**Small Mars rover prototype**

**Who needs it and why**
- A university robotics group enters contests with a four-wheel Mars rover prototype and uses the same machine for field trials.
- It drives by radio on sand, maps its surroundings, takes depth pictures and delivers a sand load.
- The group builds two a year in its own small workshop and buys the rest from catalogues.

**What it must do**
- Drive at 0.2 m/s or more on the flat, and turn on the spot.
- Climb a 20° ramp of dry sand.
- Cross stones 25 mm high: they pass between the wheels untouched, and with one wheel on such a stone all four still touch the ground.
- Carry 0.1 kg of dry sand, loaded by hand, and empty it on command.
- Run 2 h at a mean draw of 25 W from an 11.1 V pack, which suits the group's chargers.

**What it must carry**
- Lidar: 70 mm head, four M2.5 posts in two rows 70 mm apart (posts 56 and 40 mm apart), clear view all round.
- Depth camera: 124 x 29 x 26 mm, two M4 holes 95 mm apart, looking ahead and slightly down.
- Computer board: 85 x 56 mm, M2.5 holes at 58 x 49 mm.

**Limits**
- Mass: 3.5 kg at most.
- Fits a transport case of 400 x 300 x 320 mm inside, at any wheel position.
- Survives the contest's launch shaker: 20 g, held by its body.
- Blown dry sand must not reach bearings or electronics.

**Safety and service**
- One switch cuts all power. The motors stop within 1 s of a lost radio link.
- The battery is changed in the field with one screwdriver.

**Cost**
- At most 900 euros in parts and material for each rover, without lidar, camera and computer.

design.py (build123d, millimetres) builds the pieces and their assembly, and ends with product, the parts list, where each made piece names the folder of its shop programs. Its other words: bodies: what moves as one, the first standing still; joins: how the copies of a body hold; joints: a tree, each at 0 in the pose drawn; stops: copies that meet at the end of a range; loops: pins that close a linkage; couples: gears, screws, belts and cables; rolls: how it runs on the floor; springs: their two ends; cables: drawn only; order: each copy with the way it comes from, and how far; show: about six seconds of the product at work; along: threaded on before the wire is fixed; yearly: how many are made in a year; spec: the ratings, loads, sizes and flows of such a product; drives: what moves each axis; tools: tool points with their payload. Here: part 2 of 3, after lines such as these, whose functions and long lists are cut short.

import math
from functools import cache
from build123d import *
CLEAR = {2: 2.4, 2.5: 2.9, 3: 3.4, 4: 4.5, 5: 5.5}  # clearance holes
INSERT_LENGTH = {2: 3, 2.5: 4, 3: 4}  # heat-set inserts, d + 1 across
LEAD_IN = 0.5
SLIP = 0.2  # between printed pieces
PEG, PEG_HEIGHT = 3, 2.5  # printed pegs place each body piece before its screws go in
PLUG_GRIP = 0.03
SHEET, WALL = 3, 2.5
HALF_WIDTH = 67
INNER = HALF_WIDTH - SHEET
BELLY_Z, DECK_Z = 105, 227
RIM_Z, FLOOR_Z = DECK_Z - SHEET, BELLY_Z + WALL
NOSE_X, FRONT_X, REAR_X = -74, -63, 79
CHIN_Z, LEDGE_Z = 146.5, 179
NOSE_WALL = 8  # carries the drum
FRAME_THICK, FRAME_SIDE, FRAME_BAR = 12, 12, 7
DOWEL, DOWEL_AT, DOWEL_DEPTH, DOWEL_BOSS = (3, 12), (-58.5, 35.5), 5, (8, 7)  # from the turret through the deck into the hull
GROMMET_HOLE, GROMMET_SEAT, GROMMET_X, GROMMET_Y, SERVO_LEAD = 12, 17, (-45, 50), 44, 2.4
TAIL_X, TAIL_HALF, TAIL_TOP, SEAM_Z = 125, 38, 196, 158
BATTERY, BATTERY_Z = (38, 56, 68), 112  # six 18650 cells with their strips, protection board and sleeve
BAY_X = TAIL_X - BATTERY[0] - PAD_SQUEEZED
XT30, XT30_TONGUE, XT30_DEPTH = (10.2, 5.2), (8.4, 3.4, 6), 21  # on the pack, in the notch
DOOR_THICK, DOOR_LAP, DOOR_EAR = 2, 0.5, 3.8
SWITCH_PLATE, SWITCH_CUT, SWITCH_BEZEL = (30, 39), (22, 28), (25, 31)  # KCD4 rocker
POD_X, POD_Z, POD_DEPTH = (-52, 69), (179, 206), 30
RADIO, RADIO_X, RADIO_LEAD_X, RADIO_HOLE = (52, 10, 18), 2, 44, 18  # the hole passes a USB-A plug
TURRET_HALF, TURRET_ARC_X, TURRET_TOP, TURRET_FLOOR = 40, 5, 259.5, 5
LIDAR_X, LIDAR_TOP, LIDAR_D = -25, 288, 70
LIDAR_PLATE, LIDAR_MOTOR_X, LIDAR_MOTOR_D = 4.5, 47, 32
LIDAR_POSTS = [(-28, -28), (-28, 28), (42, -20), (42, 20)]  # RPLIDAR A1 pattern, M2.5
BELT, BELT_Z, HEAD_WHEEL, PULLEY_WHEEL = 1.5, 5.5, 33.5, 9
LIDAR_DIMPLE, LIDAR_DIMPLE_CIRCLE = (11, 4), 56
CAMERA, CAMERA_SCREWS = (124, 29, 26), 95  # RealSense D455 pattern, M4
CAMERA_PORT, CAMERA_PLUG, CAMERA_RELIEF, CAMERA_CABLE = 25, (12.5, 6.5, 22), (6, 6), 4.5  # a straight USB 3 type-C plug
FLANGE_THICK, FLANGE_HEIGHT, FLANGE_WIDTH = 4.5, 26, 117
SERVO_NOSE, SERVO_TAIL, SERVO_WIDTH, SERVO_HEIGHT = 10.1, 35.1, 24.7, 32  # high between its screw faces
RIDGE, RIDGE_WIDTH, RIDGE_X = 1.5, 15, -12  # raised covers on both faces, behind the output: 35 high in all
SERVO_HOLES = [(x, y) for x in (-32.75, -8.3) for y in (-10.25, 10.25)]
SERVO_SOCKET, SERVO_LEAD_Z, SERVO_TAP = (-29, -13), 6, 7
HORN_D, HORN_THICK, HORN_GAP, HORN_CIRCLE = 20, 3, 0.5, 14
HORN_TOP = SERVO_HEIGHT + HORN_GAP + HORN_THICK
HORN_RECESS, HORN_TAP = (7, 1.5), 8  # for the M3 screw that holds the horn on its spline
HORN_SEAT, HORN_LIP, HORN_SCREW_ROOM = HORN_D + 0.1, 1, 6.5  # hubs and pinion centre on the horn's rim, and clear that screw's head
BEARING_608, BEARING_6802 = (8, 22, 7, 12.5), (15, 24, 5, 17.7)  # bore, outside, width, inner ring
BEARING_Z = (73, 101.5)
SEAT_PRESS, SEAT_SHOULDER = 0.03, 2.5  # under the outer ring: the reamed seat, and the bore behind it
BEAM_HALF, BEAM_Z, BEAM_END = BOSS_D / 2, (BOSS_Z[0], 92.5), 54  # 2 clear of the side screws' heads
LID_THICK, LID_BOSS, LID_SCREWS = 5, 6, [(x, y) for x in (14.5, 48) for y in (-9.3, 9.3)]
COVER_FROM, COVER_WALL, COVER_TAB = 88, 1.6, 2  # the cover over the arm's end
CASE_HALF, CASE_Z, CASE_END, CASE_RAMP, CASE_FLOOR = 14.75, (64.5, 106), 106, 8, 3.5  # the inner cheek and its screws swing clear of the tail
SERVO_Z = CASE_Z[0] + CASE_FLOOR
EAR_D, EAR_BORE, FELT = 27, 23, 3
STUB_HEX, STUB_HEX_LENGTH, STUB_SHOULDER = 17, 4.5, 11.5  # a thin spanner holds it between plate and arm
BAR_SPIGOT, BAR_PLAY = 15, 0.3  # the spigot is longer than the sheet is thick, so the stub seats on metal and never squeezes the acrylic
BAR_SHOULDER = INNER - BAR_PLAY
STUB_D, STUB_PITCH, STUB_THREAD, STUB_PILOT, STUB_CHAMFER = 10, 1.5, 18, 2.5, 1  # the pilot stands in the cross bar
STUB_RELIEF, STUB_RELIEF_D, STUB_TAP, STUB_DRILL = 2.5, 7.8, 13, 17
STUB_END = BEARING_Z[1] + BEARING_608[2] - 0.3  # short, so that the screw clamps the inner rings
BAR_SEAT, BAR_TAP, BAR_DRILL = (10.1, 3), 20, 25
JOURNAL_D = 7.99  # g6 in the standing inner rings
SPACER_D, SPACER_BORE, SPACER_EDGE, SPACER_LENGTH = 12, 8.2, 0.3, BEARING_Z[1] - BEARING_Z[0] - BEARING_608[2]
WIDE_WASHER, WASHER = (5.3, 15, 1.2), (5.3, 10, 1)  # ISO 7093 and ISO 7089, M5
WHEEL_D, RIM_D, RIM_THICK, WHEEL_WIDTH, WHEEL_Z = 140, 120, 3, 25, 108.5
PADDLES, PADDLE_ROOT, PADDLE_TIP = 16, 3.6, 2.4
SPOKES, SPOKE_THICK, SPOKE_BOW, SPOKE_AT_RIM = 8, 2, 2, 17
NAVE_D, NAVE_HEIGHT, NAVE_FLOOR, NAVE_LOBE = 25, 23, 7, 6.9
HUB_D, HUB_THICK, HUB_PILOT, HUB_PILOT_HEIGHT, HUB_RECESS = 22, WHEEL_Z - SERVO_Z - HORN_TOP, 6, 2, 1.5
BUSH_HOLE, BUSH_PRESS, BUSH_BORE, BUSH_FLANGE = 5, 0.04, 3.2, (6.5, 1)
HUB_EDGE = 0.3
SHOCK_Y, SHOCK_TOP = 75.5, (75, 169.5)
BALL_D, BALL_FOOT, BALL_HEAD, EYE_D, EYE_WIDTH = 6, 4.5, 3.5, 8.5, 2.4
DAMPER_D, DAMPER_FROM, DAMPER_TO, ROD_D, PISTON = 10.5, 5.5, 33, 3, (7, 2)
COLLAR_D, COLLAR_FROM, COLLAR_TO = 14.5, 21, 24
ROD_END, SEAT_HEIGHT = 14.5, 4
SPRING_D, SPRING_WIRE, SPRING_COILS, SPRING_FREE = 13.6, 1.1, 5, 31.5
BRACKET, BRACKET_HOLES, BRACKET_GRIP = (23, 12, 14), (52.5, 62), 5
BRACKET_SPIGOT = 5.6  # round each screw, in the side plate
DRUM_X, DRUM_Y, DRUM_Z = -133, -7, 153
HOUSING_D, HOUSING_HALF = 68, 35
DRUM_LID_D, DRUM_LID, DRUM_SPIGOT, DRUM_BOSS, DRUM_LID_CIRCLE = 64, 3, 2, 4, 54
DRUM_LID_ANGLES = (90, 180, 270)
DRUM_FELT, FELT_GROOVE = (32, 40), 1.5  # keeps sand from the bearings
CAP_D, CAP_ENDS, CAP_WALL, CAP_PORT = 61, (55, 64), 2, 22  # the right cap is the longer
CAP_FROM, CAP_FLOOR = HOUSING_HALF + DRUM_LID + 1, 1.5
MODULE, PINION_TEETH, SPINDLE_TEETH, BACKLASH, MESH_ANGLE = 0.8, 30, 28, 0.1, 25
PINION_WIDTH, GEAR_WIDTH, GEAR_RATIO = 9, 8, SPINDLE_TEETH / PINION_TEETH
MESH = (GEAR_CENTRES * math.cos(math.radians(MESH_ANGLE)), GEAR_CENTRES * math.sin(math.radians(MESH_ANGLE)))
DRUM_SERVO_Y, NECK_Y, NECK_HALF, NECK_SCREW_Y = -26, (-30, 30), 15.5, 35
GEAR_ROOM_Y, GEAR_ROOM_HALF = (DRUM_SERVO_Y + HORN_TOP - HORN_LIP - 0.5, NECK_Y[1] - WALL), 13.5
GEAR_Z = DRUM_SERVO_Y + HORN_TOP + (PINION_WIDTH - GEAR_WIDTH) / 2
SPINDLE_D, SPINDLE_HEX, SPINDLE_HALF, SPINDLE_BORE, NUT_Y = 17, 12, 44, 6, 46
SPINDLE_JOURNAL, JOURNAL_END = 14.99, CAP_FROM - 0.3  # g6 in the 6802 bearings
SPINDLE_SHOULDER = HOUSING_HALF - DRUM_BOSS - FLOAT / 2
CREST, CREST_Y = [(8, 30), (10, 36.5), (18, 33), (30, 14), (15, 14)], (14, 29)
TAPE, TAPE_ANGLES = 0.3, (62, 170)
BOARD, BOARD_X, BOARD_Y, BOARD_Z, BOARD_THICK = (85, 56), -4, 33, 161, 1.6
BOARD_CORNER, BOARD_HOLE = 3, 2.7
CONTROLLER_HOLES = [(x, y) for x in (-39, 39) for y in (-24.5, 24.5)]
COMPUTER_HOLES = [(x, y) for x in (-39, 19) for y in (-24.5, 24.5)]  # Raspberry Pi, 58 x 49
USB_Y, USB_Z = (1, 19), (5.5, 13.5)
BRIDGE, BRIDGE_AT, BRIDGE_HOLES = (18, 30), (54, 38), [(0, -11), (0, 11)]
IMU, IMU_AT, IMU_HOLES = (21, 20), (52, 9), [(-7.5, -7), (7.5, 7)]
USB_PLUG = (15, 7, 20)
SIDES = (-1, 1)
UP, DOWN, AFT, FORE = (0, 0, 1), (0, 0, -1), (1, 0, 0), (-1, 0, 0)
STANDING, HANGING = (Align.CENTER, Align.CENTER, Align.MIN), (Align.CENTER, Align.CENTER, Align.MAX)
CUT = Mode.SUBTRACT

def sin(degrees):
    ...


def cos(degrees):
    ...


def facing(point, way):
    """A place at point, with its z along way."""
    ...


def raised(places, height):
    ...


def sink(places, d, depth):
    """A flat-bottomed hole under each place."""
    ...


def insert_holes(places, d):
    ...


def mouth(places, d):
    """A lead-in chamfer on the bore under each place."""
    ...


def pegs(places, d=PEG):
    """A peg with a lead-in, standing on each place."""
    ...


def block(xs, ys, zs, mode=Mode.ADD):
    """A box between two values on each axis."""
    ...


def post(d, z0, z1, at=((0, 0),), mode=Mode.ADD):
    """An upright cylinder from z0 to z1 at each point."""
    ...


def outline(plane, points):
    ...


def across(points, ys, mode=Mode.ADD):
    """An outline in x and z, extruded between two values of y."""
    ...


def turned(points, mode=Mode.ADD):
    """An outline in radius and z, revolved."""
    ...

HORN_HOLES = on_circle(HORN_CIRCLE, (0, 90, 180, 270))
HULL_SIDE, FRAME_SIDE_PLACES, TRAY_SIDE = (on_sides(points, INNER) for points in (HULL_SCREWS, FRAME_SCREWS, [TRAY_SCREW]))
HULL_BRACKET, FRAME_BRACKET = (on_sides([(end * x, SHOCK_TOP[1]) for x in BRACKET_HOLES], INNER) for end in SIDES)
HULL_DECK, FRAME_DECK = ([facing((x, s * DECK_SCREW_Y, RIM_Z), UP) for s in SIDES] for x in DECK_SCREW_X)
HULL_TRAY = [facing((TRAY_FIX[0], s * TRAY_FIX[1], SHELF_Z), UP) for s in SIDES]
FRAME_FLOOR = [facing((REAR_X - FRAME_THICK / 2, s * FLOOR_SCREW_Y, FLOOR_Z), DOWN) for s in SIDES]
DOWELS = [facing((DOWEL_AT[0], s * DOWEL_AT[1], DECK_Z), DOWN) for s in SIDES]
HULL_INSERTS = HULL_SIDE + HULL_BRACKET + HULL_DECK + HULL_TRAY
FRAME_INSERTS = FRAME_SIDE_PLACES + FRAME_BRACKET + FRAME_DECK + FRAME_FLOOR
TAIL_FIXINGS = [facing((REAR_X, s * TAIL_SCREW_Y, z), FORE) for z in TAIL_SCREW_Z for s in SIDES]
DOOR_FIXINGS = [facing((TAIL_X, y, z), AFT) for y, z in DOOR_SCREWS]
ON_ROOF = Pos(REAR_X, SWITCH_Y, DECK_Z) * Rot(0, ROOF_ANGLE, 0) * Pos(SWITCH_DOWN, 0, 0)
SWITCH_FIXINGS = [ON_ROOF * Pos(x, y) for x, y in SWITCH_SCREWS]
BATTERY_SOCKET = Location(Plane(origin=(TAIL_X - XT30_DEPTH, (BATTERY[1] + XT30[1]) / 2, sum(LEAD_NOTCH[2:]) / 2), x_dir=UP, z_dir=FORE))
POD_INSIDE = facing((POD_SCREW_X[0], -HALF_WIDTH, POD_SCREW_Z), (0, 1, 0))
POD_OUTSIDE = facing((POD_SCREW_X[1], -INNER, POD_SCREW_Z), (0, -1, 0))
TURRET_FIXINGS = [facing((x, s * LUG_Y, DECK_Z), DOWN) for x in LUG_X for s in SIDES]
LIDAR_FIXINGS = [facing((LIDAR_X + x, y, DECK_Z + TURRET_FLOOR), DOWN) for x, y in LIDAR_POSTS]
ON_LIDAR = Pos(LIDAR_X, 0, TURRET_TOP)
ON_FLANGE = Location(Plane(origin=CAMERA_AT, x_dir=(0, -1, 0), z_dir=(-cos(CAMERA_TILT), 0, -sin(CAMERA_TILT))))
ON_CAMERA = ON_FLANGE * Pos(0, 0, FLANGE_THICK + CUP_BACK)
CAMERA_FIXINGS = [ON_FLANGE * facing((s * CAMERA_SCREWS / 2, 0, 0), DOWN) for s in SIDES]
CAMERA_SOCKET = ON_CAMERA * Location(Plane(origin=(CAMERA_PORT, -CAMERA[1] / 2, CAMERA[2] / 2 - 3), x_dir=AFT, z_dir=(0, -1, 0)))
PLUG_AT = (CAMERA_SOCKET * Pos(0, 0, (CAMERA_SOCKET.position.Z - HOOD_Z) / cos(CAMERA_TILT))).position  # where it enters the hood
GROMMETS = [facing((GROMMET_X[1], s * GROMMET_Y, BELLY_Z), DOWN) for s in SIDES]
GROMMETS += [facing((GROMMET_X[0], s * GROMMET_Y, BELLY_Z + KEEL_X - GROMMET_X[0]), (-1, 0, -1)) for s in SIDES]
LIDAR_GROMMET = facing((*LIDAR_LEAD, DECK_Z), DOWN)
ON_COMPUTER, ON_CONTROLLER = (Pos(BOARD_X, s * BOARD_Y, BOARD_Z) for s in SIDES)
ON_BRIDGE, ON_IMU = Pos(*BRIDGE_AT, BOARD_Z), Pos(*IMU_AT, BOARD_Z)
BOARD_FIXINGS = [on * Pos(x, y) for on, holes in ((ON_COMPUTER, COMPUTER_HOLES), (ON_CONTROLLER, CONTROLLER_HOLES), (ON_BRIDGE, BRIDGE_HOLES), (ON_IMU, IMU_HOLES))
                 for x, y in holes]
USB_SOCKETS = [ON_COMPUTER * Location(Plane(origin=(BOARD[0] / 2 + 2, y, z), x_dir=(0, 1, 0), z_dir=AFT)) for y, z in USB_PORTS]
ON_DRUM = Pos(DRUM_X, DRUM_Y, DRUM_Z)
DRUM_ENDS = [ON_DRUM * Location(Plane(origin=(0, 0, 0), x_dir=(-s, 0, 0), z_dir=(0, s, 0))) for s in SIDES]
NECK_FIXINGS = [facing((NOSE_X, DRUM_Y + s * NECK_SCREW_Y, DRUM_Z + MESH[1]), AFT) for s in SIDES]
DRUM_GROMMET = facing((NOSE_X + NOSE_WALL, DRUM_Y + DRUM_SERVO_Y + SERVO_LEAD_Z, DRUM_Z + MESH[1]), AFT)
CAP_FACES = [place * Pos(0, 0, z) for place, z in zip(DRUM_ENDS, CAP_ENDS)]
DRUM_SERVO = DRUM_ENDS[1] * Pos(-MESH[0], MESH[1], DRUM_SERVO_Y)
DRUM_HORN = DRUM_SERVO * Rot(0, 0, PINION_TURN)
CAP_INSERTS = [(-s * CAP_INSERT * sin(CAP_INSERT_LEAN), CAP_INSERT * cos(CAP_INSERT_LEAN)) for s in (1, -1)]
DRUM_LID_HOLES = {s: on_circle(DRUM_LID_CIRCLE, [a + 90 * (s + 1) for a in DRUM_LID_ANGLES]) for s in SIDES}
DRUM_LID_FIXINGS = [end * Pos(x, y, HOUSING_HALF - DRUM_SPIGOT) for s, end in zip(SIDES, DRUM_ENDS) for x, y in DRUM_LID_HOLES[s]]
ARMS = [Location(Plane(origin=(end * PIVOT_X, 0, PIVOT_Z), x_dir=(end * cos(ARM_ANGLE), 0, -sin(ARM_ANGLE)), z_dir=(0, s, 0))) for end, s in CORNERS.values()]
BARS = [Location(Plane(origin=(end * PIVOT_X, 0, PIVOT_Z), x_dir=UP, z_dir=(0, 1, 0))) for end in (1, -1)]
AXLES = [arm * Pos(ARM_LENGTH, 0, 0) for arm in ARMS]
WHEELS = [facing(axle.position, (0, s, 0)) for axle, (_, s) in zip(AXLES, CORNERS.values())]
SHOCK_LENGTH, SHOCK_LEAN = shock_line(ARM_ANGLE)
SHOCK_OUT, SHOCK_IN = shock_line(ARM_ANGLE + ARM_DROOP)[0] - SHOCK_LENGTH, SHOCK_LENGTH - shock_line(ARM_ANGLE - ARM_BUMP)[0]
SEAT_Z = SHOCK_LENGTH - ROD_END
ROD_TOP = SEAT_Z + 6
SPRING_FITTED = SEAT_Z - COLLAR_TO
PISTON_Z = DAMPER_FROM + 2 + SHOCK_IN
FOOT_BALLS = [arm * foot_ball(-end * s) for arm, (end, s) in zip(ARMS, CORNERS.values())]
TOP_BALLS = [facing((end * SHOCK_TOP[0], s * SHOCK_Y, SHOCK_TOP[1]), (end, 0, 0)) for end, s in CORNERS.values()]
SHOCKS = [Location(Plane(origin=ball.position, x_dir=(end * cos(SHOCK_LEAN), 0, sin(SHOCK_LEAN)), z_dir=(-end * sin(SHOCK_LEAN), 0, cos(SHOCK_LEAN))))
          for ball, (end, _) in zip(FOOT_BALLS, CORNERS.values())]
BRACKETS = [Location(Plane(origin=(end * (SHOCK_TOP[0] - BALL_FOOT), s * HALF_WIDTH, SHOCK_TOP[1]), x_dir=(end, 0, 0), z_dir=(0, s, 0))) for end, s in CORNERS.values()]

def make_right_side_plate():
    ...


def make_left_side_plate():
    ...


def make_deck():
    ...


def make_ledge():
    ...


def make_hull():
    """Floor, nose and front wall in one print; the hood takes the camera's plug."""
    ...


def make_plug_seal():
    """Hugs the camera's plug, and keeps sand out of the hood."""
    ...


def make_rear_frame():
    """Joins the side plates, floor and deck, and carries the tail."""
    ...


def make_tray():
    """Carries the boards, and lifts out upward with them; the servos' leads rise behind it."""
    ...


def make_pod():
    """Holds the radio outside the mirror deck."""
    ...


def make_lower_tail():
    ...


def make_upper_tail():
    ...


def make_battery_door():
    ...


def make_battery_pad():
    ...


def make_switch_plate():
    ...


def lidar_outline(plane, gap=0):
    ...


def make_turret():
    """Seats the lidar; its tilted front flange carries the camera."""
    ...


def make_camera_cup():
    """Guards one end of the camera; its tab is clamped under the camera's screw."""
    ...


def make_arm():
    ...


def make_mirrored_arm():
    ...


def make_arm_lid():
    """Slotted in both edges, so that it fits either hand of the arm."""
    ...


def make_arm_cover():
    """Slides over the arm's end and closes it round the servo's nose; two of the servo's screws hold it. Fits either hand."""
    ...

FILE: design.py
def make_stub_axle():
    """Screws into the cross bar at 15 N m, three times the pivot screw's torque; z = 0 is the bar's end."""
    shank, journal, shoulder, end = STUB_D / 2, JOURNAL_D / 2, BEARING_Z[0] - HALF_WIDTH, STUB_END - HALF_WIDTH
    with BuildPart() as axle:
        turned([(0, -STUB_THREAD), (shank - STUB_CHAMFER, -STUB_THREAD), (shank, STUB_CHAMFER - STUB_THREAD), (shank, -STUB_PILOT - STUB_RELIEF),
                (STUB_RELIEF_D / 2, -STUB_PILOT - STUB_RELIEF), (STUB_RELIEF_D / 2, -STUB_PILOT), (shank, -STUB_PILOT), (shank, 0),
                (STUB_SHOULDER / 2, 0), (STUB_SHOULDER / 2, shoulder), (journal, shoulder), (journal, end - LEAD_IN), (journal - LEAD_IN, end), (0, end)])
        with BuildSketch():
            RegularPolygon(STUB_HEX / 2, 6, major_radius=False)
        extrude(amount=STUB_HEX_LENGTH)
        sink([Pos(0, 0, end)], 5, STUB_TAP)
        sink([Pos(0, 0, end)], 4.2, STUB_DRILL)
    return axle.part


def make_cross_bar():
    """Hexagon bar that lies in the hull's saddles and carries a pair of stub axles; its spigots place the side plates."""
    ends = [facing((0, 0, s * HALF_WIDTH), (0, 0, s)) for s in SIDES]
    with BuildPart() as bar:
        Cylinder(BAR_SPIGOT / 2, 2 * HALF_WIDTH)
        chamfer(bar.edges().filter_by(GeomType.CIRCLE), HUB_EDGE)
        with BuildSketch():
            RegularPolygon(STUB_HEX / 2, 6, major_radius=False)
        extrude(amount=BAR_SHOULDER, both=True)
        sink(ends, *BAR_SEAT)
        sink(ends, STUB_D, BAR_TAP)
        sink(ends, STUB_D - STUB_PITCH, BAR_DRILL)
    return bar.part


def make_bearing_spacer():
    with BuildPart() as spacer:
        post(SPACER_D, 0, SPACER_LENGTH)
        post(SPACER_BORE, 0, SPACER_LENGTH, mode=CUT)
        chamfer(spacer.edges().filter_by(GeomType.CIRCLE), SPACER_EDGE)
    return spacer.part


def make_wheel_hub():
    """Between the servo's horn and the wheel, which it centres; z = 0 lies on the horn."""
    with BuildPart() as hub:
        post(HUB_D, -HORN_LIP, HUB_THICK)
        post(HUB_PILOT, HUB_THICK, HUB_THICK + HUB_PILOT_HEIGHT)
        chamfer(hub.edges().group_by(Axis.Z)[-1], HUB_EDGE)
        post(HORN_SEAT, -HORN_LIP, 0, mode=CUT)
        chamfer(hub.edges().group_by(Axis.Z)[0].sort_by(SortBy.RADIUS)[0], HUB_EDGE)
        post(HORN_SCREW_ROOM, 0, HUB_RECESS, mode=CUT)
        post(CLEAR[3], 0, HUB_THICK, HORN_HOLES, CUT)
    return hub.part


def make_wheel_bush():
    """Pressed into the nave. Its screw clamps it, the hub and the horn metal to metal; its side drives the wheel and its flange keeps it on."""
    with BuildPart() as bush:
        post(BUSH_HOLE + BUSH_PRESS, 0, NAVE_FLOOR)
        chamfer(bush.edges().group_by(Axis.Z)[0], HUB_EDGE)
        post(BUSH_FLANGE[0], NAVE_FLOOR, NAVE_FLOOR + BUSH_FLANGE[1])
        post(BUSH_BORE, 0, NAVE_FLOOR + BUSH_FLANGE[1], mode=CUT)
    return bush.part


def make_felt_ring():
    """Squeezed by a sixth against the wheel's nave; keeps sand from the servo."""
    with BuildPart() as ring:
        with BuildSketch():
            Circle(EAR_D / 2)
            Circle(HUB_D / 2 + SLIP, mode=CUT)
        extrude(amount=FELT)
    return ring.part


def make_wheel():
    tip, root, bore, nave = (WHEEL_D - PADDLE_TIP) / 2, RIM_D / 2 - 1, RIM_D / 2 - RIM_THICK, NAVE_D / 2 - 1
    with BuildSketch() as paddle:
        with BuildLine():
            Polyline((tip, PADDLE_TIP / 2), (root, PADDLE_ROOT / 2), (root, -PADDLE_ROOT / 2), (tip, -PADDLE_TIP / 2))
            ThreePointArc((tip, -PADDLE_TIP / 2), (WHEEL_D / 2, 0), (tip, PADDLE_TIP / 2))
        make_face()
    with BuildPart() as spoke:  # bowed in plan, and dished toward the rim
        with BuildSketch():
            with BuildLine():
                arcs = [SagittaArc((nave, s * SPOKE_THICK / 2), (bore + 1, s * SPOKE_THICK / 2), SPOKE_BOW) for s in SIDES]
                for t in (0, 1):
                    Line(arcs[0] @ t, arcs[1] @ t)
            make_face()
        extrude(amount=NAVE_HEIGHT, dir=UP)
        with BuildSketch(Plane.XZ):
            with BuildLine():
                Polyline((RIM_D / 2, SPOKE_AT_RIM), (RIM_D / 2, NAVE_HEIGHT), (NAVE_D / 2, NAVE_HEIGHT))
                TangentArc((RIM_D / 2, SPOKE_AT_RIM), (NAVE_D / 2, NAVE_HEIGHT), tangent=(-1, 0))
            make_face()
        revolve(axis=Axis.Z, mode=CUT)
    with BuildPart() as wheel:
        with BuildSketch():
            Circle(RIM_D / 2)
            with PolarLocations(0, PADDLES):
                add(paddle.sketch)
            Circle(bore, mode=CUT)
        extrude(amount=WHEEL_WIDTH)
        post(NAVE_D, 0, NAVE_HEIGHT)
        with PolarLocations(0, SPOKES):
            add(spoke.part)
        fillet(wheel.edges().filter_by(Axis.Z).filter_by(lambda e: abs(math.hypot(e.center().X, e.center().Y) - RIM_D / 2) < 0.01 and e.length > WHEEL_WIDTH - 0.1), 1)
        post(NAVE_LOBE, NAVE_FLOOR, NAVE_HEIGHT, HORN_HOLES, CUT)
        post(HORN_CIRCLE, NAVE_FLOOR, NAVE_HEIGHT, mode=CUT)
        post(BUSH_HOLE, 0, NAVE_FLOOR, HORN_HOLES, CUT)
        post(HUB_PILOT + SLIP, 0, HUB_PILOT_HEIGHT + 0.4, mode=CUT)
    return wheel.part


def make_shock_bracket():
    """x = 0 is the end that takes the shock's screw, z = 0 lies on the side plate."""
    holes = [(x - SHOCK_TOP[0] + BALL_FOOT, 0) for x in BRACKET_HOLES]
    with BuildPart() as bracket:
        block((-BRACKET[0], 0), (-BRACKET[1] / 2, BRACKET[1] / 2), (0, BRACKET[2]))
        fillet(bracket.edges().filter_by(Axis.Z), 1.5)
        chamfer(bracket.faces().sort_by(Axis.Z)[-1].edges(), 0.8)
        pegs([facing((*at, 0), DOWN) for at in holes], BRACKET_SPIGOT)
        post(CLEAR[3], -PEG_HEIGHT, BRACKET_GRIP, holes, CUT)
        post(6, BRACKET_GRIP, BRACKET[2], holes, CUT)
        insert_holes([facing((0, 0, SHOCK_Y - HALF_WIDTH), AFT)], 3)
    return bracket.part


def make_shock_spring():
    with BuildPart() as spring:
        post(SPRING_D, 0, SPRING_FITTED)
        post(SPRING_D - 2 * SPRING_WIRE, 0, SPRING_FITTED, mode=CUT)
    return spring.part


# ---- Drum
def gear_outline(plane, teeth):
    """Involute teeth of 20 degrees; one points along x."""
    pitch = MODULE * teeth / 2
    base, tip, root = pitch * cos(20), pitch + MODULE, pitch - 1.25 * MODULE
    involute = lambda r: math.degrees(math.tan(math.acos(base / r)) - math.acos(base / r))
    half = lambda r: 90 / teeth - math.degrees(BACKLASH / 2 / pitch) + involute(pitch) - involute(max(r, base))
    point = lambda r, a: (r * cos(a), r * sin(a))
    with BuildSketch(plane) as sketch:
        with BuildLine():
            for a in (360 / teeth * k for k in range(teeth)):
                for s in SIDES:
                    Line(point(root, a + s * half(root)), point(base, a + s * half(base)))
                    ThreePointArc(*[point(r, a + s * half(r)) for r in (base, pitch, tip)])
                Line(point(tip, a - half(tip)), point(tip, a + half(tip)))
                Line(point(root, a + half(root)), point(root, a + 360 / teeth - half(root)))
        make_face()
    return sketch.sketch


def make_drum_housing():
    """A barrel along y; its neck runs on inside as a sleeve round the servo, and is screwed to the nose."""
    face, pocket_half = NOSE_X - DRUM_X, SERVO_WIDTH / 2 + SLIP
    band = lambda half: (MESH[1] - half, MESH[1] + half)
    nose, roof = MESH[0] - SERVO_NOSE - SLIP, DRUM_SERVO_Y + SERVO_HEIGHT + SLIP
    local = lambda places: [ON_DRUM.inverse() * place for place in places]
    with BuildPart() as housing:
        Cylinder(HOUSING_D / 2, 2 * HOUSING_HALF, rotation=(90, 0, 0))
        block((0, face), NECK_Y, band(NECK_HALF))
        block((face - 10, face), (-NECK_SCREW_Y - 5, NECK_SCREW_Y + 5), band(6))
        across(CREST, CREST_Y)
        Cylinder(HOUSING_D / 2 - WALL, 2 * HOUSING_HALF, rotation=(90, 0, 0), mode=CUT)
        with BuildSketch(Plane.XZ):  # inside
            with PolarLocations(DRUM_LID_CIRCLE / 2 + 1.5, len(DRUM_LID_ANGLES), DRUM_LID_ANGLES[0], 270):
                RectangleRounded(10, 8, 1.5)
        extrude(amount=HOUSING_HALF - DRUM_SPIGOT, both=True)
        block((SPINDLE_D / 2 + 0.7, face), (NECK_Y[0], GEAR_ROOM_Y[0]), band(NECK_HALF))
        block((nose, face), (DRUM_SERVO_Y, roof), band(pocket_half), CUT)
        block((nose, face), (roof, GEAR_ROOM_Y[0]), band(HORN_D / 2 + 0.5), CUT)
        block((nose, face), GEAR_ROOM_Y, band(GEAR_ROOM_HALF), CUT)
        block((nose, face), (DRUM_SERVO_Y - RIDGE - SLIP, DRUM_SERVO_Y), band(RIDGE_WIDTH / 2 + SLIP), CUT)
        block((-22, -6), (-20, 20), (15, HOUSING_D), CUT)  # the hatch under the tape
        screws = local([DRUM_SERVO * facing((x, y, NECK_Y[0] - DRUM_SERVO_Y), DOWN) for x, y in SERVO_HOLES])
        sink(screws, CLEAR[2], DRUM_SERVO_Y - NECK_Y[0])
        sink(raised(screws[-1:], HOUSING_HALF + NECK_Y[0]), 4.6, HOUSING_HALF + NECK_Y[0])
        insert_holes(local(NECK_FIXINGS), 3)
        insert_holes(local(DRUM_LID_FIXINGS), 2)
    return housing.part


def make_drum_lid():
    """Closes one end of the housing and seats a bearing; z = 0 lies on the housing's end."""
    holes, (_, outside, width, _) = DRUM_LID_HOLES[-1], BEARING_6802
    with BuildPart() as lid:
        post(DRUM_LID_D, 0, DRUM_LID)
        post(HOUSING_D - 2 * WALL - 2 * SLIP, -DRUM_SPIGOT, 0)
        post(outside + 6, -DRUM_BOSS, 0)
        post(outside - SEAT_SHOULDER, -DRUM_BOSS, DRUM_LID, mode=CUT)
        post(outside - SEAT_PRESS, -DRUM_BOSS, width - DRUM_BOSS, mode=CUT)
        mouth([facing((0, 0, -DRUM_BOSS), DOWN)], outside - SEAT_PRESS)
        post(CLEAR[2], -DRUM_SPIGOT, DRUM_LID, holes, CUT)
        post(4.6, 0, DRUM_LID, holes, CUT)
        with BuildSketch(Plane.XY.offset(DRUM_LID)):
            Circle((DRUM_FELT[1] + SLIP) / 2)
            Circle((DRUM_FELT[0] - SLIP) / 2, mode=CUT)
        extrude(amount=-FELT_GROOVE, mode=CUT)
    return lid.part


def make_drum_felt():
    """Lies in the lid's groove, squeezed by a sixth against the canister's floor."""
    with BuildPart() as ring:
        with BuildSketch():
            Circle(DRUM_FELT[1] / 2)
            Circle(DRUM_FELT[0] / 2, mode=CUT)
        extrude(amount=FELT)
    return ring.part


def make_drum_spindle():
    """Gear, journals and hexagon ends in one piece; the tie bolt runs through it."""
    with BuildPart() as spindle:
        post(SPINDLE_D, -SPINDLE_SHOULDER, SPINDLE_SHOULDER)
        post(SPINDLE_JOURNAL, -JOURNAL_END, JOURNAL_END)
        chamfer(spindle.edges().group_by(Axis.Z)[0] + spindle.edges().group_by(Axis.Z)[-1], LEAD_IN)
        with BuildSketch():
            RegularPolygon(SPINDLE_HEX / 2, 6, major_radius=False)
        extrude(amount=SPINDLE_HALF, both=True)
        for s in SIDES:
            end, tip = s * SPINDLE_HALF, SPINDLE_HEX / 2 - HUB_EDGE
            turned([(tip, end), (SPINDLE_D / 2, end), (SPINDLE_D / 2, end - s * (SPINDLE_D / 2 - tip))], CUT)
        extrude(gear_outline(Plane.XY.offset(GEAR_Z), SPINDLE_TEETH), GEAR_WIDTH, dir=UP)
        post(SPINDLE_BORE, -SPINDLE_HALF, SPINDLE_HALF, mode=CUT)
    return spindle.part


def make_drum_pinion():
    """Screwed to the servo's horn, on which z = 0 lies."""
    with BuildPart() as pinion:
        extrude(gear_outline(Plane.XY.offset(-HORN_LIP), PINION_TEETH), PINION_WIDTH + HORN_LIP, dir=UP)
        post(HORN_SEAT, -HORN_LIP, 0, mode=CUT)
        chamfer(pinion.faces().sort_by(Axis.Z)[0].inner_wires()[0].edges(), HUB_EDGE)
        post(CLEAR[3], 0, PINION_WIDTH, HORN_HOLES, CUT)
        post(HORN_SCREW_ROOM, 0, PINION_WIDTH, mode=CUT)
    return pinion.part


def drum_cap(end, port_side, insert, nut):
    """A canister for sand, with a port in its wall."""
    floor = CAP_FROM + CAP_FLOOR
    room = end - CAP_WALL - floor
    port = Plane(origin=(port_side * CAP_D / 2, 0, floor + room / 2), x_dir=(0, 1, 0), z_dir=(port_side, 0, 0))
    with BuildPart() as cap:
        post(CAP_D, CAP_FROM, end)
        chamfer(cap.edges().group_by(Axis.Z)[-1], LEAD_IN)
        post(CAP_D - 2 * CAP_WALL, CAP_FROM, end - CAP_WALL, mode=CUT)
        post(SPINDLE_HEX + 7, floor, end)
        post(8, end - 7.5, end, [insert])
        with BuildSketch(Plane.XY.offset(CAP_FROM)):
            RegularPolygon(SPINDLE_HEX / 2 + SLIP / 2, 6, major_radius=False)
        extrude(amount=SPINDLE_HALF - CAP_FROM, mode=CUT)
        post(CLEAR[5], CAP_FROM, end, mode=CUT)
        with BuildSketch(port):
            SlotOverall(CAP_PORT, room - 1)
        extrude(amount=-8, mode=CUT)
        insert_holes([Pos(*insert, end)], 3)
        if nut:
            with BuildSketch(Plane.XY.offset(NUT_Y)):
                RegularPolygon(4 + SLIP / 2, 6, major_radius=False)
            extrude(amount=end - NUT_Y, mode=CUT)
            for z, half in ((NUT_Y + 5, 4 + SLIP / 2), (end, 5.5)):
                with BuildSketch(Plane.XY.offset(z)):
                    RegularPolygon(half, 6, major_radius=False)
            loft(ruled=True, mode=CUT)
    return cap.part


def make_left_drum_cap():
    return drum_cap(CAP_ENDS[0], 1, CAP_INSERTS[0], nut=False)


def make_right_drum_cap():
    return drum_cap(CAP_ENDS[1], -1, CAP_INSERTS[1], nut=True)


def make_cap_floor():
    """Closes a cap toward the housing."""
    with BuildPart() as floor:
        with BuildSketch():
            Circle(CAP_D / 2 - CAP_WALL - SLIP / 2)
            RegularPolygon(SPINDLE_HEX / 2 + SLIP / 2, 6, major_radius=False, mode=CUT)
        extrude(amount=CAP_FLOOR)
    return floor.part


def make_controller_board():
    """Fuses, motor switch, 5 V converter, microcontroller and servo bus."""
    with BuildPart() as board:
        with BuildSketch():
            RectangleRounded(*BOARD, BOARD_CORNER)
            with Locations(*CONTROLLER_HOLES):
                Circle(BOARD_HOLE / 2, mode=CUT)
        extrude(amount=BOARD_THICK)
    return board.part


# ---- Bought parts
@cache
def make_cap_screw(d, length):
    head, key = {2: (3.8, 1.5), 2.5: (4.5, 2), 3: (5.5, 2.5), 5: (8.5, 4)}[d]
    with BuildPart() as screw:
        post(head, 0, d)
        chamfer(screw.edges().group_by(Axis.Z)[-1], d / 12)
        post(d, -length, 0)
        with BuildSketch(Plane.XY.offset(d)):
            RegularPolygon(key / 2, 6, major_radius=False)
        extrude(amount=-0.55 * d, mode=CUT)
    return screw.part


@cache
def make_pan_screw(d, length):
    head, height = {2: (4, 1.6), 2.5: (5, 2.1), 3: (5.6, 2.4), 4: (8, 3.1)}[d]
    with BuildPart() as screw:
        post(head, 0, height)
        fillet(screw.edges().group_by(Axis.Z)[-1], 0.55 * height)
        post(d, -length, 0)
        with Locations(Pos(0, 0, height), Pos(0, 0, height) * Rot(0, 0, 90)):
            Box(d, d / 4, height, mode=CUT)
    return screw.part


def make_button_screw(length):
    """ISO 7380, M3."""
    with BuildPart() as screw:
        post(5.7, 0, 1.65)
        fillet(screw.edges().group_by(Axis.Z)[-1], 1.4)
        post(3, -length, 0)
        with BuildSketch(Plane.XY.offset(1.65)):
            RegularPolygon(1, 6, major_radius=False)
        extrude(amount=-1.1, mode=CUT)
    return screw.part


def make_dowel():
    with BuildPart() as dowel:
        post(DOWEL[0], 0, DOWEL[1])
        chamfer(dowel.edges().filter_by(GeomType.CIRCLE), 0.3)
    return dowel.part


@cache
def make_ring(bore, outside, width, z=0):
    """Washers, inserts and bearing rings."""
    with BuildPart() as ring:
        post(outside, z, z + width)
        post(bore, z, z + width, mode=CUT)
    return ring.part


def make_insert(d):
    return make_ring(d, d + 1, INSERT_LENGTH[d], -INSERT_LENGTH[d])


def make_inner_ring(bore, outside, width, middle):
    return make_ring(bore, middle, width)


def make_outer_ring(bore, outside, width, middle):
    return make_ring(middle + 0.1, outside, width)


def make_lock_nut():
    with BuildPart() as nut:
        with BuildSketch():
            RegularPolygon(4, 6, major_radius=False)
        extrude(amount=4.7)
        post(7.5, 4.7, 6.2)
        post(5, 0, 6.2, mode=CUT)
    return nut.part


def make_grommet():
    lip, waist, bore = GROMMET_HOLE / 2 + 1.5, GROMMET_HOLE / 2, SERVO_LEAD / 2
    with BuildPart() as grommet:
        turned([(bore, 1.5), (lip - 1, 1.5), (lip, 0), (waist, 0), (waist, -WALL), (waist + 0.6, -WALL), (waist - 0.5, -WALL - 1.5), (bore, -WALL - 1.5)])
    return grommet.part


def make_servo_case():
    """z = 0 is the back, the output is at the origin."""
    with BuildPart() as case:
        block((-SERVO_TAIL, SERVO_NOSE), (-SERVO_WIDTH / 2, SERVO_WIDTH / 2), (0, SERVO_HEIGHT))
        chamfer(case.edges().filter_by(Axis.Z).group_by(Axis.X)[-1], 3.5)
        block((-SERVO_TAIL, RIDGE_X), (-RIDGE_WIDTH / 2, RIDGE_WIDTH / 2), (-RIDGE, SERVO_HEIGHT + RIDGE))
        post(6, -RIDGE, 0)
        block(SERVO_SOCKET, (-RIDGE_WIDTH / 2, RIDGE_WIDTH / 2), (-RIDGE, SERVO_LEAD_Z + 3), CUT)
        block((-SERVO_TAIL, SERVO_SOCKET[0]), (-4.5, 4.5), (-RIDGE, SERVO_LEAD_Z + 3), CUT)
        post(6.06, SERVO_HEIGHT - 8, SERVO_HEIGHT, mode=CUT)
        post(2, 0, SERVO_TAP, SERVO_HOLES, CUT)
    return case.part


def make_servo_horn():
    """With the output shaft."""
    with BuildPart() as horn:
        post(HORN_D, HORN_TOP - HORN_THICK, HORN_TOP)
        post(6, SERVO_HEIGHT - 7.8, HORN_TOP)
        post(HORN_RECESS[0], HORN_TOP - HORN_RECESS[1], HORN_TOP, mode=CUT)
        post(3, HORN_TOP - HORN_RECESS[1] - HORN_TAP, HORN_TOP, mode=CUT)
        post(3, HORN_TOP - HORN_THICK, HORN_TOP, HORN_HOLES, CUT)
    return horn.part


def shock_eye(z, neck):
    """A ring about x with a spherical seat, and its neck toward the shock's middle."""
    with Locations((0, 0, z)):
        Cylinder(EYE_D / 2, EYE_WIDTH, rotation=(0, 90, 0))
        block((-EYE_WIDTH / 2, EYE_WIDTH / 2), (-2.2, 2.2), (0, neck))
        Sphere(BALL_D / 2 + 0.03, rotation=(0, 90, 0), mode=CUT)

def make_shock_body():
    with BuildPart() as body:
        turned([(0, DAMPER_FROM), (5, DAMPER_FROM), (6.25, DAMPER_FROM + 1), (6.25, DAMPER_FROM + 2.5), (DAMPER_D / 2, DAMPER_FROM + 3), (DAMPER_D / 2, DAMPER_TO), (0, DAMPER_TO)])
        shock_eye(0, DAMPER_FROM)
        post(PISTON[0] + 0.06, PISTON_Z - SHOCK_IN, PISTON_Z + PISTON[1] + SHOCK_OUT, mode=CUT)
        post(ROD_D + 0.06, PISTON_Z, DAMPER_TO, mode=CUT)
    return body.part


def make_shock_collar():
    with BuildPart() as collar:
        post(COLLAR_D, COLLAR_FROM, COLLAR_TO)
        post(SPRING_D - 2 * SPRING_WIRE - SLIP, COLLAR_TO, DAMPER_TO - 2)
        post(DAMPER_D, COLLAR_FROM, DAMPER_TO, mode=CUT)
    return collar.part


def make_shock_rod():
    with BuildPart() as rod:
        post(ROD_D, PISTON_Z, ROD_TOP)
        post(PISTON[0], PISTON_Z, PISTON_Z + PISTON[1])
    return rod.part


def make_shock_rod_end():
    pilot = SPRING_D / 2 - SPRING_WIRE - SLIP / 2
    with BuildPart() as end:
        turned([(0, SEAT_Z - 1), (pilot, SEAT_Z - 1), (pilot, SEAT_Z), (COLLAR_D / 2, SEAT_Z), (COLLAR_D / 2, SEAT_Z + 1.2), (5, SEAT_Z + SEAT_HEIGHT - 0.8),
                (2.5, SEAT_Z + SEAT_HEIGHT), (2.5, SHOCK_LENGTH - 5), (0, SHOCK_LENGTH - 5)])
        shock_eye(SHOCK_LENGTH, -5)
        post(ROD_D, SEAT_Z - 1, ROD_TOP + 1, mode=CUT)
    return end.part


def make_shock_ball():
    with BuildPart() as ball:
        Sphere(BALL_D / 2)
        post(3.8, -BALL_FOOT, BALL_HEAD)
        post(5.5, -BALL_FOOT, 1 - BALL_FOOT)
        post(3.05, -BALL_FOOT, BALL_HEAD, mode=CUT)
    return ball.part


def make_lidar_base():
    """z = 0 is the underside of the plate, the head's axis is at the origin."""
    foot = DECK_Z + TURRET_FLOOR - TURRET_TOP
    with BuildPart() as base:
        extrude(lidar_outline(Plane.XY), LIDAR_PLATE, dir=UP)
        post(5.5, foot, 0, LIDAR_POSTS)
        post(50, -11, 0)
        block((-24, 27), (-24, 24), (-12.6, -11))
        post(30.06, -8, LIDAR_PLATE, mode=CUT)
        post(2.06, 0, LIDAR_PLATE, [(LIDAR_MOTOR_X, 0)], CUT)
        post(2.5, foot, foot + 8, LIDAR_POSTS, CUT)
        post(5, LIDAR_PLATE - 2, LIDAR_PLATE, LIDAR_POSTS, CUT)
        post(4, LIDAR_PLATE - 2, LIDAR_PLATE - 0.4, LIDAR_POSTS)  # the heads of the posts' screws
        with Locations(*[Pos(x, y, LIDAR_PLATE) * Rot(0, 0, a) for x, y in LIDAR_POSTS for a in (0, 90)]):
            Box(2.5, 0.6, 1.4, align=HANGING, mode=CUT)
    return base.part


def make_lidar_motor():
    with BuildPart() as motor:
        post(LIDAR_MOTOR_D, -14, 0)
        post(2.06, -10, 0, mode=CUT)
    return motor.part


def make_lidar_pulley():
    rim = PULLEY_WHEEL + BELT
    with BuildPart() as pulley:
        turned([(0, -9.8), (1, -9.8), (1, BELT_Z - 0.7), (rim, BELT_Z - 0.7), (rim, BELT_Z - 0.1), (PULLEY_WHEEL, BELT_Z - 0.1), (PULLEY_WHEEL, BELT_Z + BELT + 0.1), (rim, BELT_Z + BELT + 0.1),
                (rim, BELT_Z + 3.5), (rim - 2, BELT_Z + 3.5), (rim - 2, BELT_Z + 2), (2.5, BELT_Z + 2), (2.5, BELT_Z + 4), (0, BELT_Z + 4)])
    return pulley.part


def make_lidar_head():
    top = LIDAR_TOP - TURRET_TOP
    with BuildPart() as head:
        turned([(0, -7.8), (15, -7.8), (15, BELT_Z - 0.7), (HEAD_WHEEL, BELT_Z - 0.7), (HEAD_WHEEL, BELT_Z + BELT + 0.2), (LIDAR_D / 2, BELT_Z + BELT + 0.2), (LIDAR_D / 2, top), (0, top)])
        fillet(head.edges().group_by(Axis.Z)[-1], 1)
        with BuildSketch(Plane.XY.offset(top)):
            with PolarLocations(LIDAR_DIMPLE_CIRCLE / 2, 3, start_angle=60):
                SlotOverall(*LIDAR_DIMPLE, rotation=90)
        extrude(amount=-0.5, mode=CUT)
        sink([facing((-LIDAR_D / 2, y, top - 10), FORE) for y in (-12, 13)], 11, 9)  # laser and lens
    return head.part


def make_lidar_belt():
    lean = math.degrees(math.acos((HEAD_WHEEL - PULLEY_WHEEL) / LIDAR_MOTOR_X))
    with BuildPart() as belt:
        with BuildSketch(Plane.XY.offset(BELT_Z)):
            for more, mode in ((BELT, Mode.ADD), (0, CUT)):
                big, small = HEAD_WHEEL + more, PULLEY_WHEEL + more
                a, b = ([(x + r * cos(lean), s * r * sin(lean)) for s in SIDES] for x, r in ((0, big), (LIDAR_MOTOR_X, small)))
                with BuildLine():
                    ThreePointArc(a[0], (-big, 0), a[1])
                    Line(a[1], b[1])
                    ThreePointArc(b[1], (LIDAR_MOTOR_X + small, 0), b[0])
                    Line(b[0], a[0])
                make_face(mode=mode)
        extrude(amount=BELT)
    return belt.part


def make_camera():
    """z = 0 is the back, z points along the view."""
    with BuildPart() as camera:
        with BuildSketch():
            SlotOverall(*CAMERA[:2])
        extrude(amount=CAMERA[2])
        with BuildSketch(Plane.XY.offset(CAMERA[2] / 2 - 1)):  # the seam between its two shells
            SlotOverall(CAMERA[0] + 2, CAMERA[1] + 2)
            SlotOverall(CAMERA[0] - 0.6, CAMERA[1] - 0.6, mode=CUT)
        extrude(amount=0.4, mode=CUT)
        with BuildSketch(Plane.XY.offset(CAMERA[2])):
            SlotOverall(CAMERA[0] - 4, CAMERA[1] - 4)
        extrude(amount=-1, mode=CUT)
        post(4, 0, 5.5, [(s * CAMERA_SCREWS / 2, 0) for s in SIDES], CUT)
        with Locations(ON_CAMERA.inverse() * CAMERA_SOCKET):
            Box(8.3, 2.5, 7, align=HANGING, mode=CUT)
    return camera.part


def make_camera_glass():
    with BuildPart() as glass:
        with BuildSketch(Plane.XY.offset(CAMERA[2])):
            SlotOverall(CAMERA[0] - 4, CAMERA[1] - 4)
        extrude(amount=-1)
        post(9, CAMERA[2] - 0.4, CAMERA[2], [(x, 0) for x in (-47.5, -11.5, 18, 47.5)], CUT)  # lenses
    return glass.part


def make_plug(tongue, grip, relief=None):
    with BuildPart() as plug:
        Box(*grip, align=STANDING)
        fillet(plug.edges().filter_by(Axis.Z), 1.5)
        Box(*tongue, align=HANGING)
        if relief:
            post(relief[0], grip[2], grip[2] + relief[1])
    return plug.part


def make_battery():
    with BuildPart() as battery:
        Box(*BATTERY, align=(Align.MAX, Align.CENTER, Align.MIN))
        fillet(battery.edges().filter_by(Axis.Z), 7)
        with Locations(Pos(-TAIL_X, 0, -BATTERY_Z) * BATTERY_SOCKET):
            Box(*XT30, 12, align=HANGING)
            Box(XT30_TONGUE[0] - PLUG_GRIP, XT30_TONGUE[1] - PLUG_GRIP, XT30_TONGUE[2] + 0.5, align=HANGING, mode=CUT)
    return battery.part


def make_switch_case():
    """z = 0 is the panel's face."""
    with BuildPart() as case:
        Box(*SWITCH_BEZEL, 2, align=STANDING)
        chamfer(case.faces().sort_by(Axis.Z)[-1].edges(), 0.8)
        Box(*SWITCH_CUT, 17, align=HANGING)
        for s in SIDES:  # snap wings and blade terminals
            y = s * SWITCH_CUT[1] / 2
            extrude(outline(Plane.YZ, [(y, -WALL), (y + s * 0.6, -WALL), (y, -WALL - 6)]), 4, both=True)
            for x in (-5, 5):
                block((x - 3.15, x + 3.15), (s * 5 - 0.4, s * 5 + 0.4), (-25, -17))
        block((-9.5, 9.5), (-12.5, 12.5), (-4, 2), CUT)
    return case.part


def make_switch_rocker():
    with BuildPart() as rocker:
        extrude(outline(Plane.YZ, [(-12.4, -4), (12.4, -4), (12.4, 2.8), (0, 3.8), (-10.5, 8.5), (-12.4, 2)]), 9.4, both=True)
    return rocker.part


def make_module(size, holes, parts):
    """A bought circuit board with its parts, each (x, y, length, width, height)."""
    with BuildPart() as module:
        with BuildSketch():
            RectangleRounded(*size, 2.5)
        extrude(amount=BOARD_THICK)
        post(BOARD_HOLE, 0, BOARD_THICK, holes, CUT)
        for x, y, *box in parts:
            with Locations((x, y, BOARD_THICK)):
                Box(*box, align=STANDING)
    return module.part


def make_computer_metal():
    """USB and network sockets."""
    front = BOARD[0] / 2 + 2
    with BuildPart() as metal:
        block((front - 17, front), (-7, 26.5), (BOARD_THICK, 17.5))
        block((front - 21, front), (-26, -7), (BOARD_THICK, 15))
        for y in USB_Y:
            for z in USB_Z:
                block((front - 9, front), (y - 6, y + 6), (z - 2.25, z + 2.25), CUT)
        block((front - 14, front), (-23, -11), (4, 12), CUT)
    return metal.part


def make_heat_sink():
    """Fins and the blower that feeds them, as one block."""
    with BuildPart() as cooler:
        Box(60, 40, 10, align=STANDING)
        with Locations((-15, 0, 2)):
            with GridLocations(0, 4.4, 1, 9):
                Box(30, 3, 8, align=STANDING, mode=CUT)
        post(22, 2, 10, [(15, 0)], CUT)
    return cooler.part


def make_radio():
    with BuildPart() as radio:
        Box(*RADIO, align=(Align.CENTER, Align.MAX, Align.CENTER))
        fillet(radio.edges().filter_by(Axis.X), 2)
    return radio.part


def make_tape():
    inner, outer = HOUSING_D / 2, HOUSING_D / 2 + TAPE
    with BuildPart() as tape:
        with BuildSketch(Plane.XZ):
            with BuildLine():
                arcs = [CenterArc((0, 0), r, TAPE_ANGLES[0], TAPE_ANGLES[1] - TAPE_ANGLES[0]) for r in (inner, outer)]
                for t in (0, 1):
                    Line(arcs[0] @ t, arcs[1] @ t)
            make_face()
        extrude(amount=HOUSING_HALF - 0.5, both=True)
        block((CREST[0][0] - 1, HOUSING_D), (CREST_Y[0] - 1, CREST_Y[1] + 1), (0, HOUSING_D), CUT)
    return tape.part


def copies(piece, places):
    return [place * piece for place in places]


def each(places, *offsets):
    """Every offset on every place."""
    return [place * offset for place in places for offset in offsets]


if __name__ == "__main__":
    SERVOS = raised(AXLES, SERVO_Z) + [DRUM_SERVO]
    HORNS = raised(WHEELS, SERVO_Z) + [DRUM_HORN]
    PIVOT_BEARINGS = each(ARMS, *[Pos(0, 0, z) for z in BEARING_Z])
    PIVOT_ENDS = raised(ARMS, BEARING_Z[1] + BEARING_608[2])
    WASHERS = raised(PIVOT_ENDS + CAP_FACES[:1], WIDE_WASHER[2])
    BUSHES = each(WHEELS, *[Pos(x, y, WHEEL_Z) for x, y in HORN_HOLES])
    DRUM_BEARINGS = raised(DRUM_ENDS, HOUSING_HALF - DRUM_BOSS)
    assembly = Compound(children=[
        Location() * make_hull(),  # Hull-1
        Location(Plane.XZ.offset(INNER)) * make_left_side_plate(),  # Left side plate-1
        Location(Plane.XZ.offset(-HALF_WIDTH)) * make_right_side_plate(),  # Right side plate-1
        Pos(0, 0, RIM_Z) * make_deck(),  # Deck-1
        Pos((NOSE_X + FRONT_X) / 2, 0, LEDGE_Z) * make_ledge(),  # Ledge-1
        Location() * make_rear_frame(),  # Rear frame-1
        Location() * make_tray(),  # Tray-1
        Location() * make_pod(),  # Pod-1
        Location() * make_lower_tail(),  # Lower tail-1
        Location() * make_upper_tail(),  # Upper tail-1
        Location(Plane.YZ.offset(TAIL_X)) * make_battery_door(),  # Battery door-1
        Location(Plane.YZ.offset(BAY_X)) * Pos(0, BATTERY_Z + BATTERY[2] / 2 - 4) * make_battery_pad(),  # Battery pad-1
        Pos(TAIL_X, 0, BATTERY_Z) * make_battery(),  # Battery-1
        BATTERY_SOCKET * make_plug(XT30_TONGUE, (*XT30, 7)),  # Battery plug-1
        ON_ROOF * make_switch_plate(),  # Switch plate-1
        ON_ROOF * Pos(0, 0, WALL) * make_switch_case(),  # Switch case-1
        ON_ROOF * Pos(0, 0, WALL) * make_switch_rocker(),  # Switch rocker-1
        Location() * make_turret(),  # Turret-1
        ON_LIDAR * make_lidar_base(),  # Lidar base-1
        ON_LIDAR * make_lidar_head(),  # Lidar head-1
        ON_LIDAR * make_lidar_belt(),  # Lidar belt-1
        ON_LIDAR * Pos(LIDAR_MOTOR_X, 0) * make_lidar_motor(),  # Lidar motor-1
        ON_LIDAR * Pos(LIDAR_MOTOR_X, 0) * make_lidar_pulley(),  # Lidar pulley-1
        ON_CAMERA * make_camera(),  # Camera-1
        ON_CAMERA * make_camera_glass(),  # Camera glass-1
        CAMERA_SOCKET * make_plug((8.3 + PLUG_GRIP, 2.5 + PLUG_GRIP, 6.5), CAMERA_PLUG, CAMERA_RELIEF),  # Camera plug-1
        Pos(PLUG_AT) * make_plug_seal(),  # Plug seal-1
        *copies(make_camera_cup(), each([ON_FLANGE * Pos(0, 0, FLANGE_THICK)], Rot(0, 0, 0), Rot(0, 0, 180))),  # Camera cup
        ON_CONTROLLER * make_controller_board(),  # Controller board-1
        ON_COMPUTER * make_module(BOARD, COMPUTER_HOLES, [(-10, 24.5, 51, 5, 8.5), (-13, 0, 15, 15, 2.4), (-31, -24, 9, 7, 3.2)]),  # Computer-1
        ON_COMPUTER * make_computer_metal(),  # Computer sockets-1
        ON_COMPUTER * Pos(-10, 0, BOARD_THICK + 2.4) * make_heat_sink(),  # Computer heat sink-1
        *copies(make_plug((12 + PLUG_GRIP, 4.5 + PLUG_GRIP, 8.5), USB_PLUG), USB_SOCKETS),  # USB plug
        ON_BRIDGE * make_module(BRIDGE, BRIDGE_HOLES, [(-5, 0, 5, 14, 6), (5.5, 0, 6, 8, 3)]),  # Lidar bridge-1
        ON_IMU * make_module(IMU, IMU_HOLES, [(0, 0, 4, 4, 1), (-4, 7, 10, 4, 6)]),  # Inertial sensor-1
        Pos(RADIO_X, -HALF_WIDTH, sum(POD_Z) / 2) * make_radio(),  # Radio-1
        *copies(make_grommet(), GROMMETS + [DRUM_GROMMET, LIDAR_GROMMET]),  # Grommet
        *copies(make_dowel(), raised(DOWELS, -DOWEL_DEPTH)),  # Dowel
        *copies(make_cross_bar(), BARS),  # Cross bar
        *copies(make_stub_axle(), raised(ARMS, HALF_WIDTH)),  # Stub axle
        *copies(make_arm(), ARMS[:2]),  # Arm
        *copies(make_mirrored_arm(), ARMS[2:]),  # Mirrored arm
        *copies(make_arm_lid(), raised(ARMS, BEAM_Z[0])),  # Arm lid
        *copies(make_arm_cover(), ARMS),  # Arm cover
        *copies(make_inner_ring(*BEARING_608), PIVOT_BEARINGS),  # Pivot inner ring
        *copies(make_outer_ring(*BEARING_608), PIVOT_BEARINGS),  # Pivot outer ring
        *copies(make_bearing_spacer(), raised(ARMS, BEARING_Z[0] + BEARING_608[2])),  # Bearing spacer
        *copies(make_servo_case(), SERVOS),  # Servo case
        *copies(make_servo_horn(), HORNS),  # Servo horn
        *copies(make_wheel_hub(), raised(WHEELS, SERVO_Z + HORN_TOP)),  # Wheel hub
        *copies(make_felt_ring(), raised(AXLES, CASE_Z[1])),  # Felt ring
        *copies(make_wheel(), raised(WHEELS, WHEEL_Z)),  # Wheel
        *copies(make_wheel_bush(), BUSHES),  # Wheel bush
        *copies(make_shock_bracket(), BRACKETS),  # Shock bracket
        *copies(make_shock_body(), SHOCKS),  # Shock body
        *copies(make_shock_collar(), SHOCKS),  # Shock collar
        *copies(make_shock_rod(), SHOCKS),  # Shock rod
        *copies(make_shock_rod_end(), SHOCKS),  # Shock rod end
        *copies(make_shock_ball(), FOOT_BALLS),  # Shock ball
        *copies(make_shock_ball(), TOP_BALLS),  # Rod end ball
        *copies(make_shock_spring(), raised(SHOCKS, COLLAR_TO)),  # Shock spring
        ON_DRUM * make_drum_housing(),  # Drum housing-1
        ON_DRUM * make_tape(),  # Hatch tape-1
        *copies(make_drum_lid(), [DRUM_ENDS[0] * Pos(0, 0, HOUSING_HALF), DRUM_ENDS[1] * Pos(0, 0, HOUSING_HALF) * Rot(0, 0, 180)]),  # Drum lid
        *copies(make_inner_ring(*BEARING_6802), DRUM_BEARINGS),  # Drum inner ring
        *copies(make_outer_ring(*BEARING_6802), DRUM_BEARINGS),  # Drum outer ring
        DRUM_ENDS[1] * make_drum_spindle(),  # Drum spindle-1
        DRUM_HORN * Pos(0, 0, HORN_TOP) * make_drum_pinion(),  # Drum pinion-1
        *copies(make_drum_felt(), raised(DRUM_ENDS, HOUSING_HALF + DRUM_LID - FELT_GROOVE)),  # Drum felt
        DRUM_ENDS[0] * make_left_drum_cap(),  # Left drum cap-1
        DRUM_ENDS[1] * make_right_drum_cap(),  # Right drum cap-1
        *copies(make_cap_floor(), raised(DRUM_ENDS, CAP_FROM)),  # Cap floor
        WASHERS[4] * Pos(0, 0, WASHER[2]) * make_cap_screw(5, 110),  # Tie bolt-1
        DRUM_ENDS[1] * Pos(0, 0, NUT_Y) * make_lock_nut(),  # Tie nut-1
        *copies(make_ring(*WIDE_WASHER), PIVOT_ENDS + CAP_FACES[:1]),  # Wide washer
        *copies(make_ring(*WASHER), WASHERS),  # Washer
        *copies(make_cap_screw(5, 12), raised(WASHERS[:4], WASHER[2])),  # Pivot screw
        *copies(make_cap_screw(3, 8), raised(HULL_SIDE + FRAME_SIDE_PLACES + TRAY_SIDE, SHEET)),  # Side screw
        *copies(make_cap_screw(3, 12), raised(HULL_BRACKET + FRAME_BRACKET, SHEET + BRACKET_GRIP)),  # Bracket screw
        *copies(make_ring(3.2, 7, 0.5), raised(HULL_DECK + FRAME_DECK, SHEET)),  # Deck washer
        *copies(make_cap_screw(3, 8), raised(HULL_DECK + FRAME_DECK, SHEET + 0.5)),  # Deck screw
        *copies(make_cap_screw(3, 6), raised(HULL_TRAY, WALL)),  # Tray screw
        *copies(make_pan_screw(3, 6), raised(FRAME_FLOOR, WALL)),  # Floor screw
        *copies(make_cap_screw(3, 12), raised(NECK_FIXINGS, NOSE_WALL)),  # Neck screw
        *copies(make_cap_screw(3, 16), raised(TAIL_FIXINGS, FRAME_THICK)),  # Tail screw
        *copies(make_pan_screw(3, 6), raised(DOOR_FIXINGS, DOOR_THICK)),  # Door screw
        *copies(make_pan_screw(2, 5), raised(SWITCH_FIXINGS, WALL - 1)),  # Switch screw
        POD_INSIDE * Pos(0, 0, SHEET) * make_button_screw(8),  # Front pod screw-1
        POD_OUTSIDE * Pos(0, 0, SHEET + BRACKET_GRIP) * make_cap_screw(3, 12),  # Rear pod screw-1
        *copies(make_cap_screw(3, 8), raised(TURRET_FIXINGS, SHEET)),  # Turret screw
        *copies(make_pan_screw(2.5, 8), raised(LIDAR_FIXINGS, TURRET_FLOOR - 3)),  # Lidar screw
        *copies(make_pan_screw(4, 10), CAMERA_FIXINGS),  # Camera screw
        *copies(make_pan_screw(2.5, 6), raised(BOARD_FIXINGS, BOARD_THICK)),  # Board screw
        *copies(make_cap_screw(2, 20), each(ARMS, *[Pos(x, y, BEAM_Z[1]) for x, y in LID_SCREWS])),  # Lid screw
        *copies(make_pan_screw(2, 8), each(SERVOS[:4], *[facing((x, y, -CASE_FLOOR), DOWN) for x, y in SERVO_HOLES[:2]])),  # Servo screw
        *copies(make_pan_screw(2, 10), each(SERVOS[:4], *[facing((x, y, -CASE_FLOOR - COVER_TAB), DOWN) for x, y in SERVO_HOLES[2:]])),  # Cover screw
        *copies(make_pan_screw(2, 8), each(SERVOS[4:], *[facing((x, y, NECK_Y[0] - DRUM_SERVO_Y), DOWN) for x, y in SERVO_HOLES])),  # Drum servo screw
        *copies(make_pan_screw(3, 6), raised(HORNS, HORN_TOP - HORN_RECESS[1])),  # Horn screw
        *copies(make_cap_screw(3, 16), raised(BUSHES, NAVE_FLOOR + BUSH_FLANGE[1])),  # Wheel screw
        *copies(make_cap_screw(3, 12), each(HORNS[4:], *[Pos(x, y, HORN_TOP + PINION_WIDTH) for x, y in HORN_HOLES])),  # Pinion screw
        *copies(make_cap_screw(3, 12), raised(FOOT_BALLS + TOP_BALLS, BALL_HEAD)),  # Shock screw
        *copies(make_pan_screw(2, 5), raised(DRUM_LID_FIXINGS, DRUM_SPIGOT)),  # Drum lid screw
        *copies(make_insert(3), HULL_INSERTS),  # Hull insert
        *copies(make_insert(3), FRAME_INSERTS + [POD_OUTSIDE]),  # Frame insert
        *copies(make_insert(3), TRAY_SIDE),  # Tray insert
        *copies(make_insert(3), TAIL_FIXINGS),  # Tail insert
        *copies(make_insert(3), DOOR_FIXINGS),  # Door insert
        *copies(make_insert(2), SWITCH_FIXINGS),  # Switch insert
        POD_INSIDE * make_insert(3),  # Pod insert-1
        *copies(make_insert(3), TURRET_FIXINGS),  # Turret insert
        *copies(make_insert(2.5), BOARD_FIXINGS),  # Board insert
        *copies(make_insert(2), each(ARMS, *[Pos(x, y, BEAM_Z[0] + LID_THICK) for x, y in LID_SCREWS])),  # Lid insert
        *copies(make_insert(3), raised(FOOT_BALLS + TOP_BALLS, -BALL_FOOT)),  # Shock insert
        *copies(make_insert(3), NECK_FIXINGS),  # Neck insert
        *copies(make_insert(2), DRUM_LID_FIXINGS),  # Drum lid insert
        *copies(make_insert(3), [face * Pos(*at) for face, at in zip(CAP_FACES, CAP_INSERTS)]),  # Cap insert
    ])


def named(piece, *numbers):
    return [f"{piece}-{n}" for n in numbers]


def run(piece, first, last):
    return named(piece, *range(first, last + 1))


def at_corner(k, piece, count=1):
    """The copies of a piece at corner k."""
    return run(piece, k * count + 1, (k + 1) * count)


def point(place, *offset):
    return [round(v, 2) for v in (place * Pos(*offset or (0, 0, 0))).position]


def way(place, direction=UP):
    return [round(v, 5) for v in Plane(place).from_local_coords(direction) - place.position]


def put(names, direction=None, travel=30):
    return {"put": names, "from": list(direction), "travel": travel} if direction else {"put": names}


def put_each(names, places, travel=12):
    """Small parts, each along its own axis."""
    return [put([name], way(place), travel) for name, place in zip(names, places)]


def group(name, steps, direction, travel):
    return [{"group": name, "steps": steps}, put(["@" + name], direction, travel)]


def made(name, material, finish, **more):
    return {name: {"folder": name.lower().replace(" ", "_"), "material": material, "finish": finish, **more}}


def tapped(d, pitch, holes, z0, z1, male=False):
    return [{"male": male, "d": d, "pitch": pitch, "from": [x, y, z0], "to": [x, y, z1]} for x, y in holes]


RED, BLACK, GREEN, RED_METAL = "#c4222f plastic", "#1c1c1f plastic", "#1f7a3a plastic", "#c01820 paint"  # the red metal is anodised
SERVO_UNIT = "serial bus servo ST3215, 12 V, 2.7 A stall, 345:1, magnetic encoder, output in ball bearings"
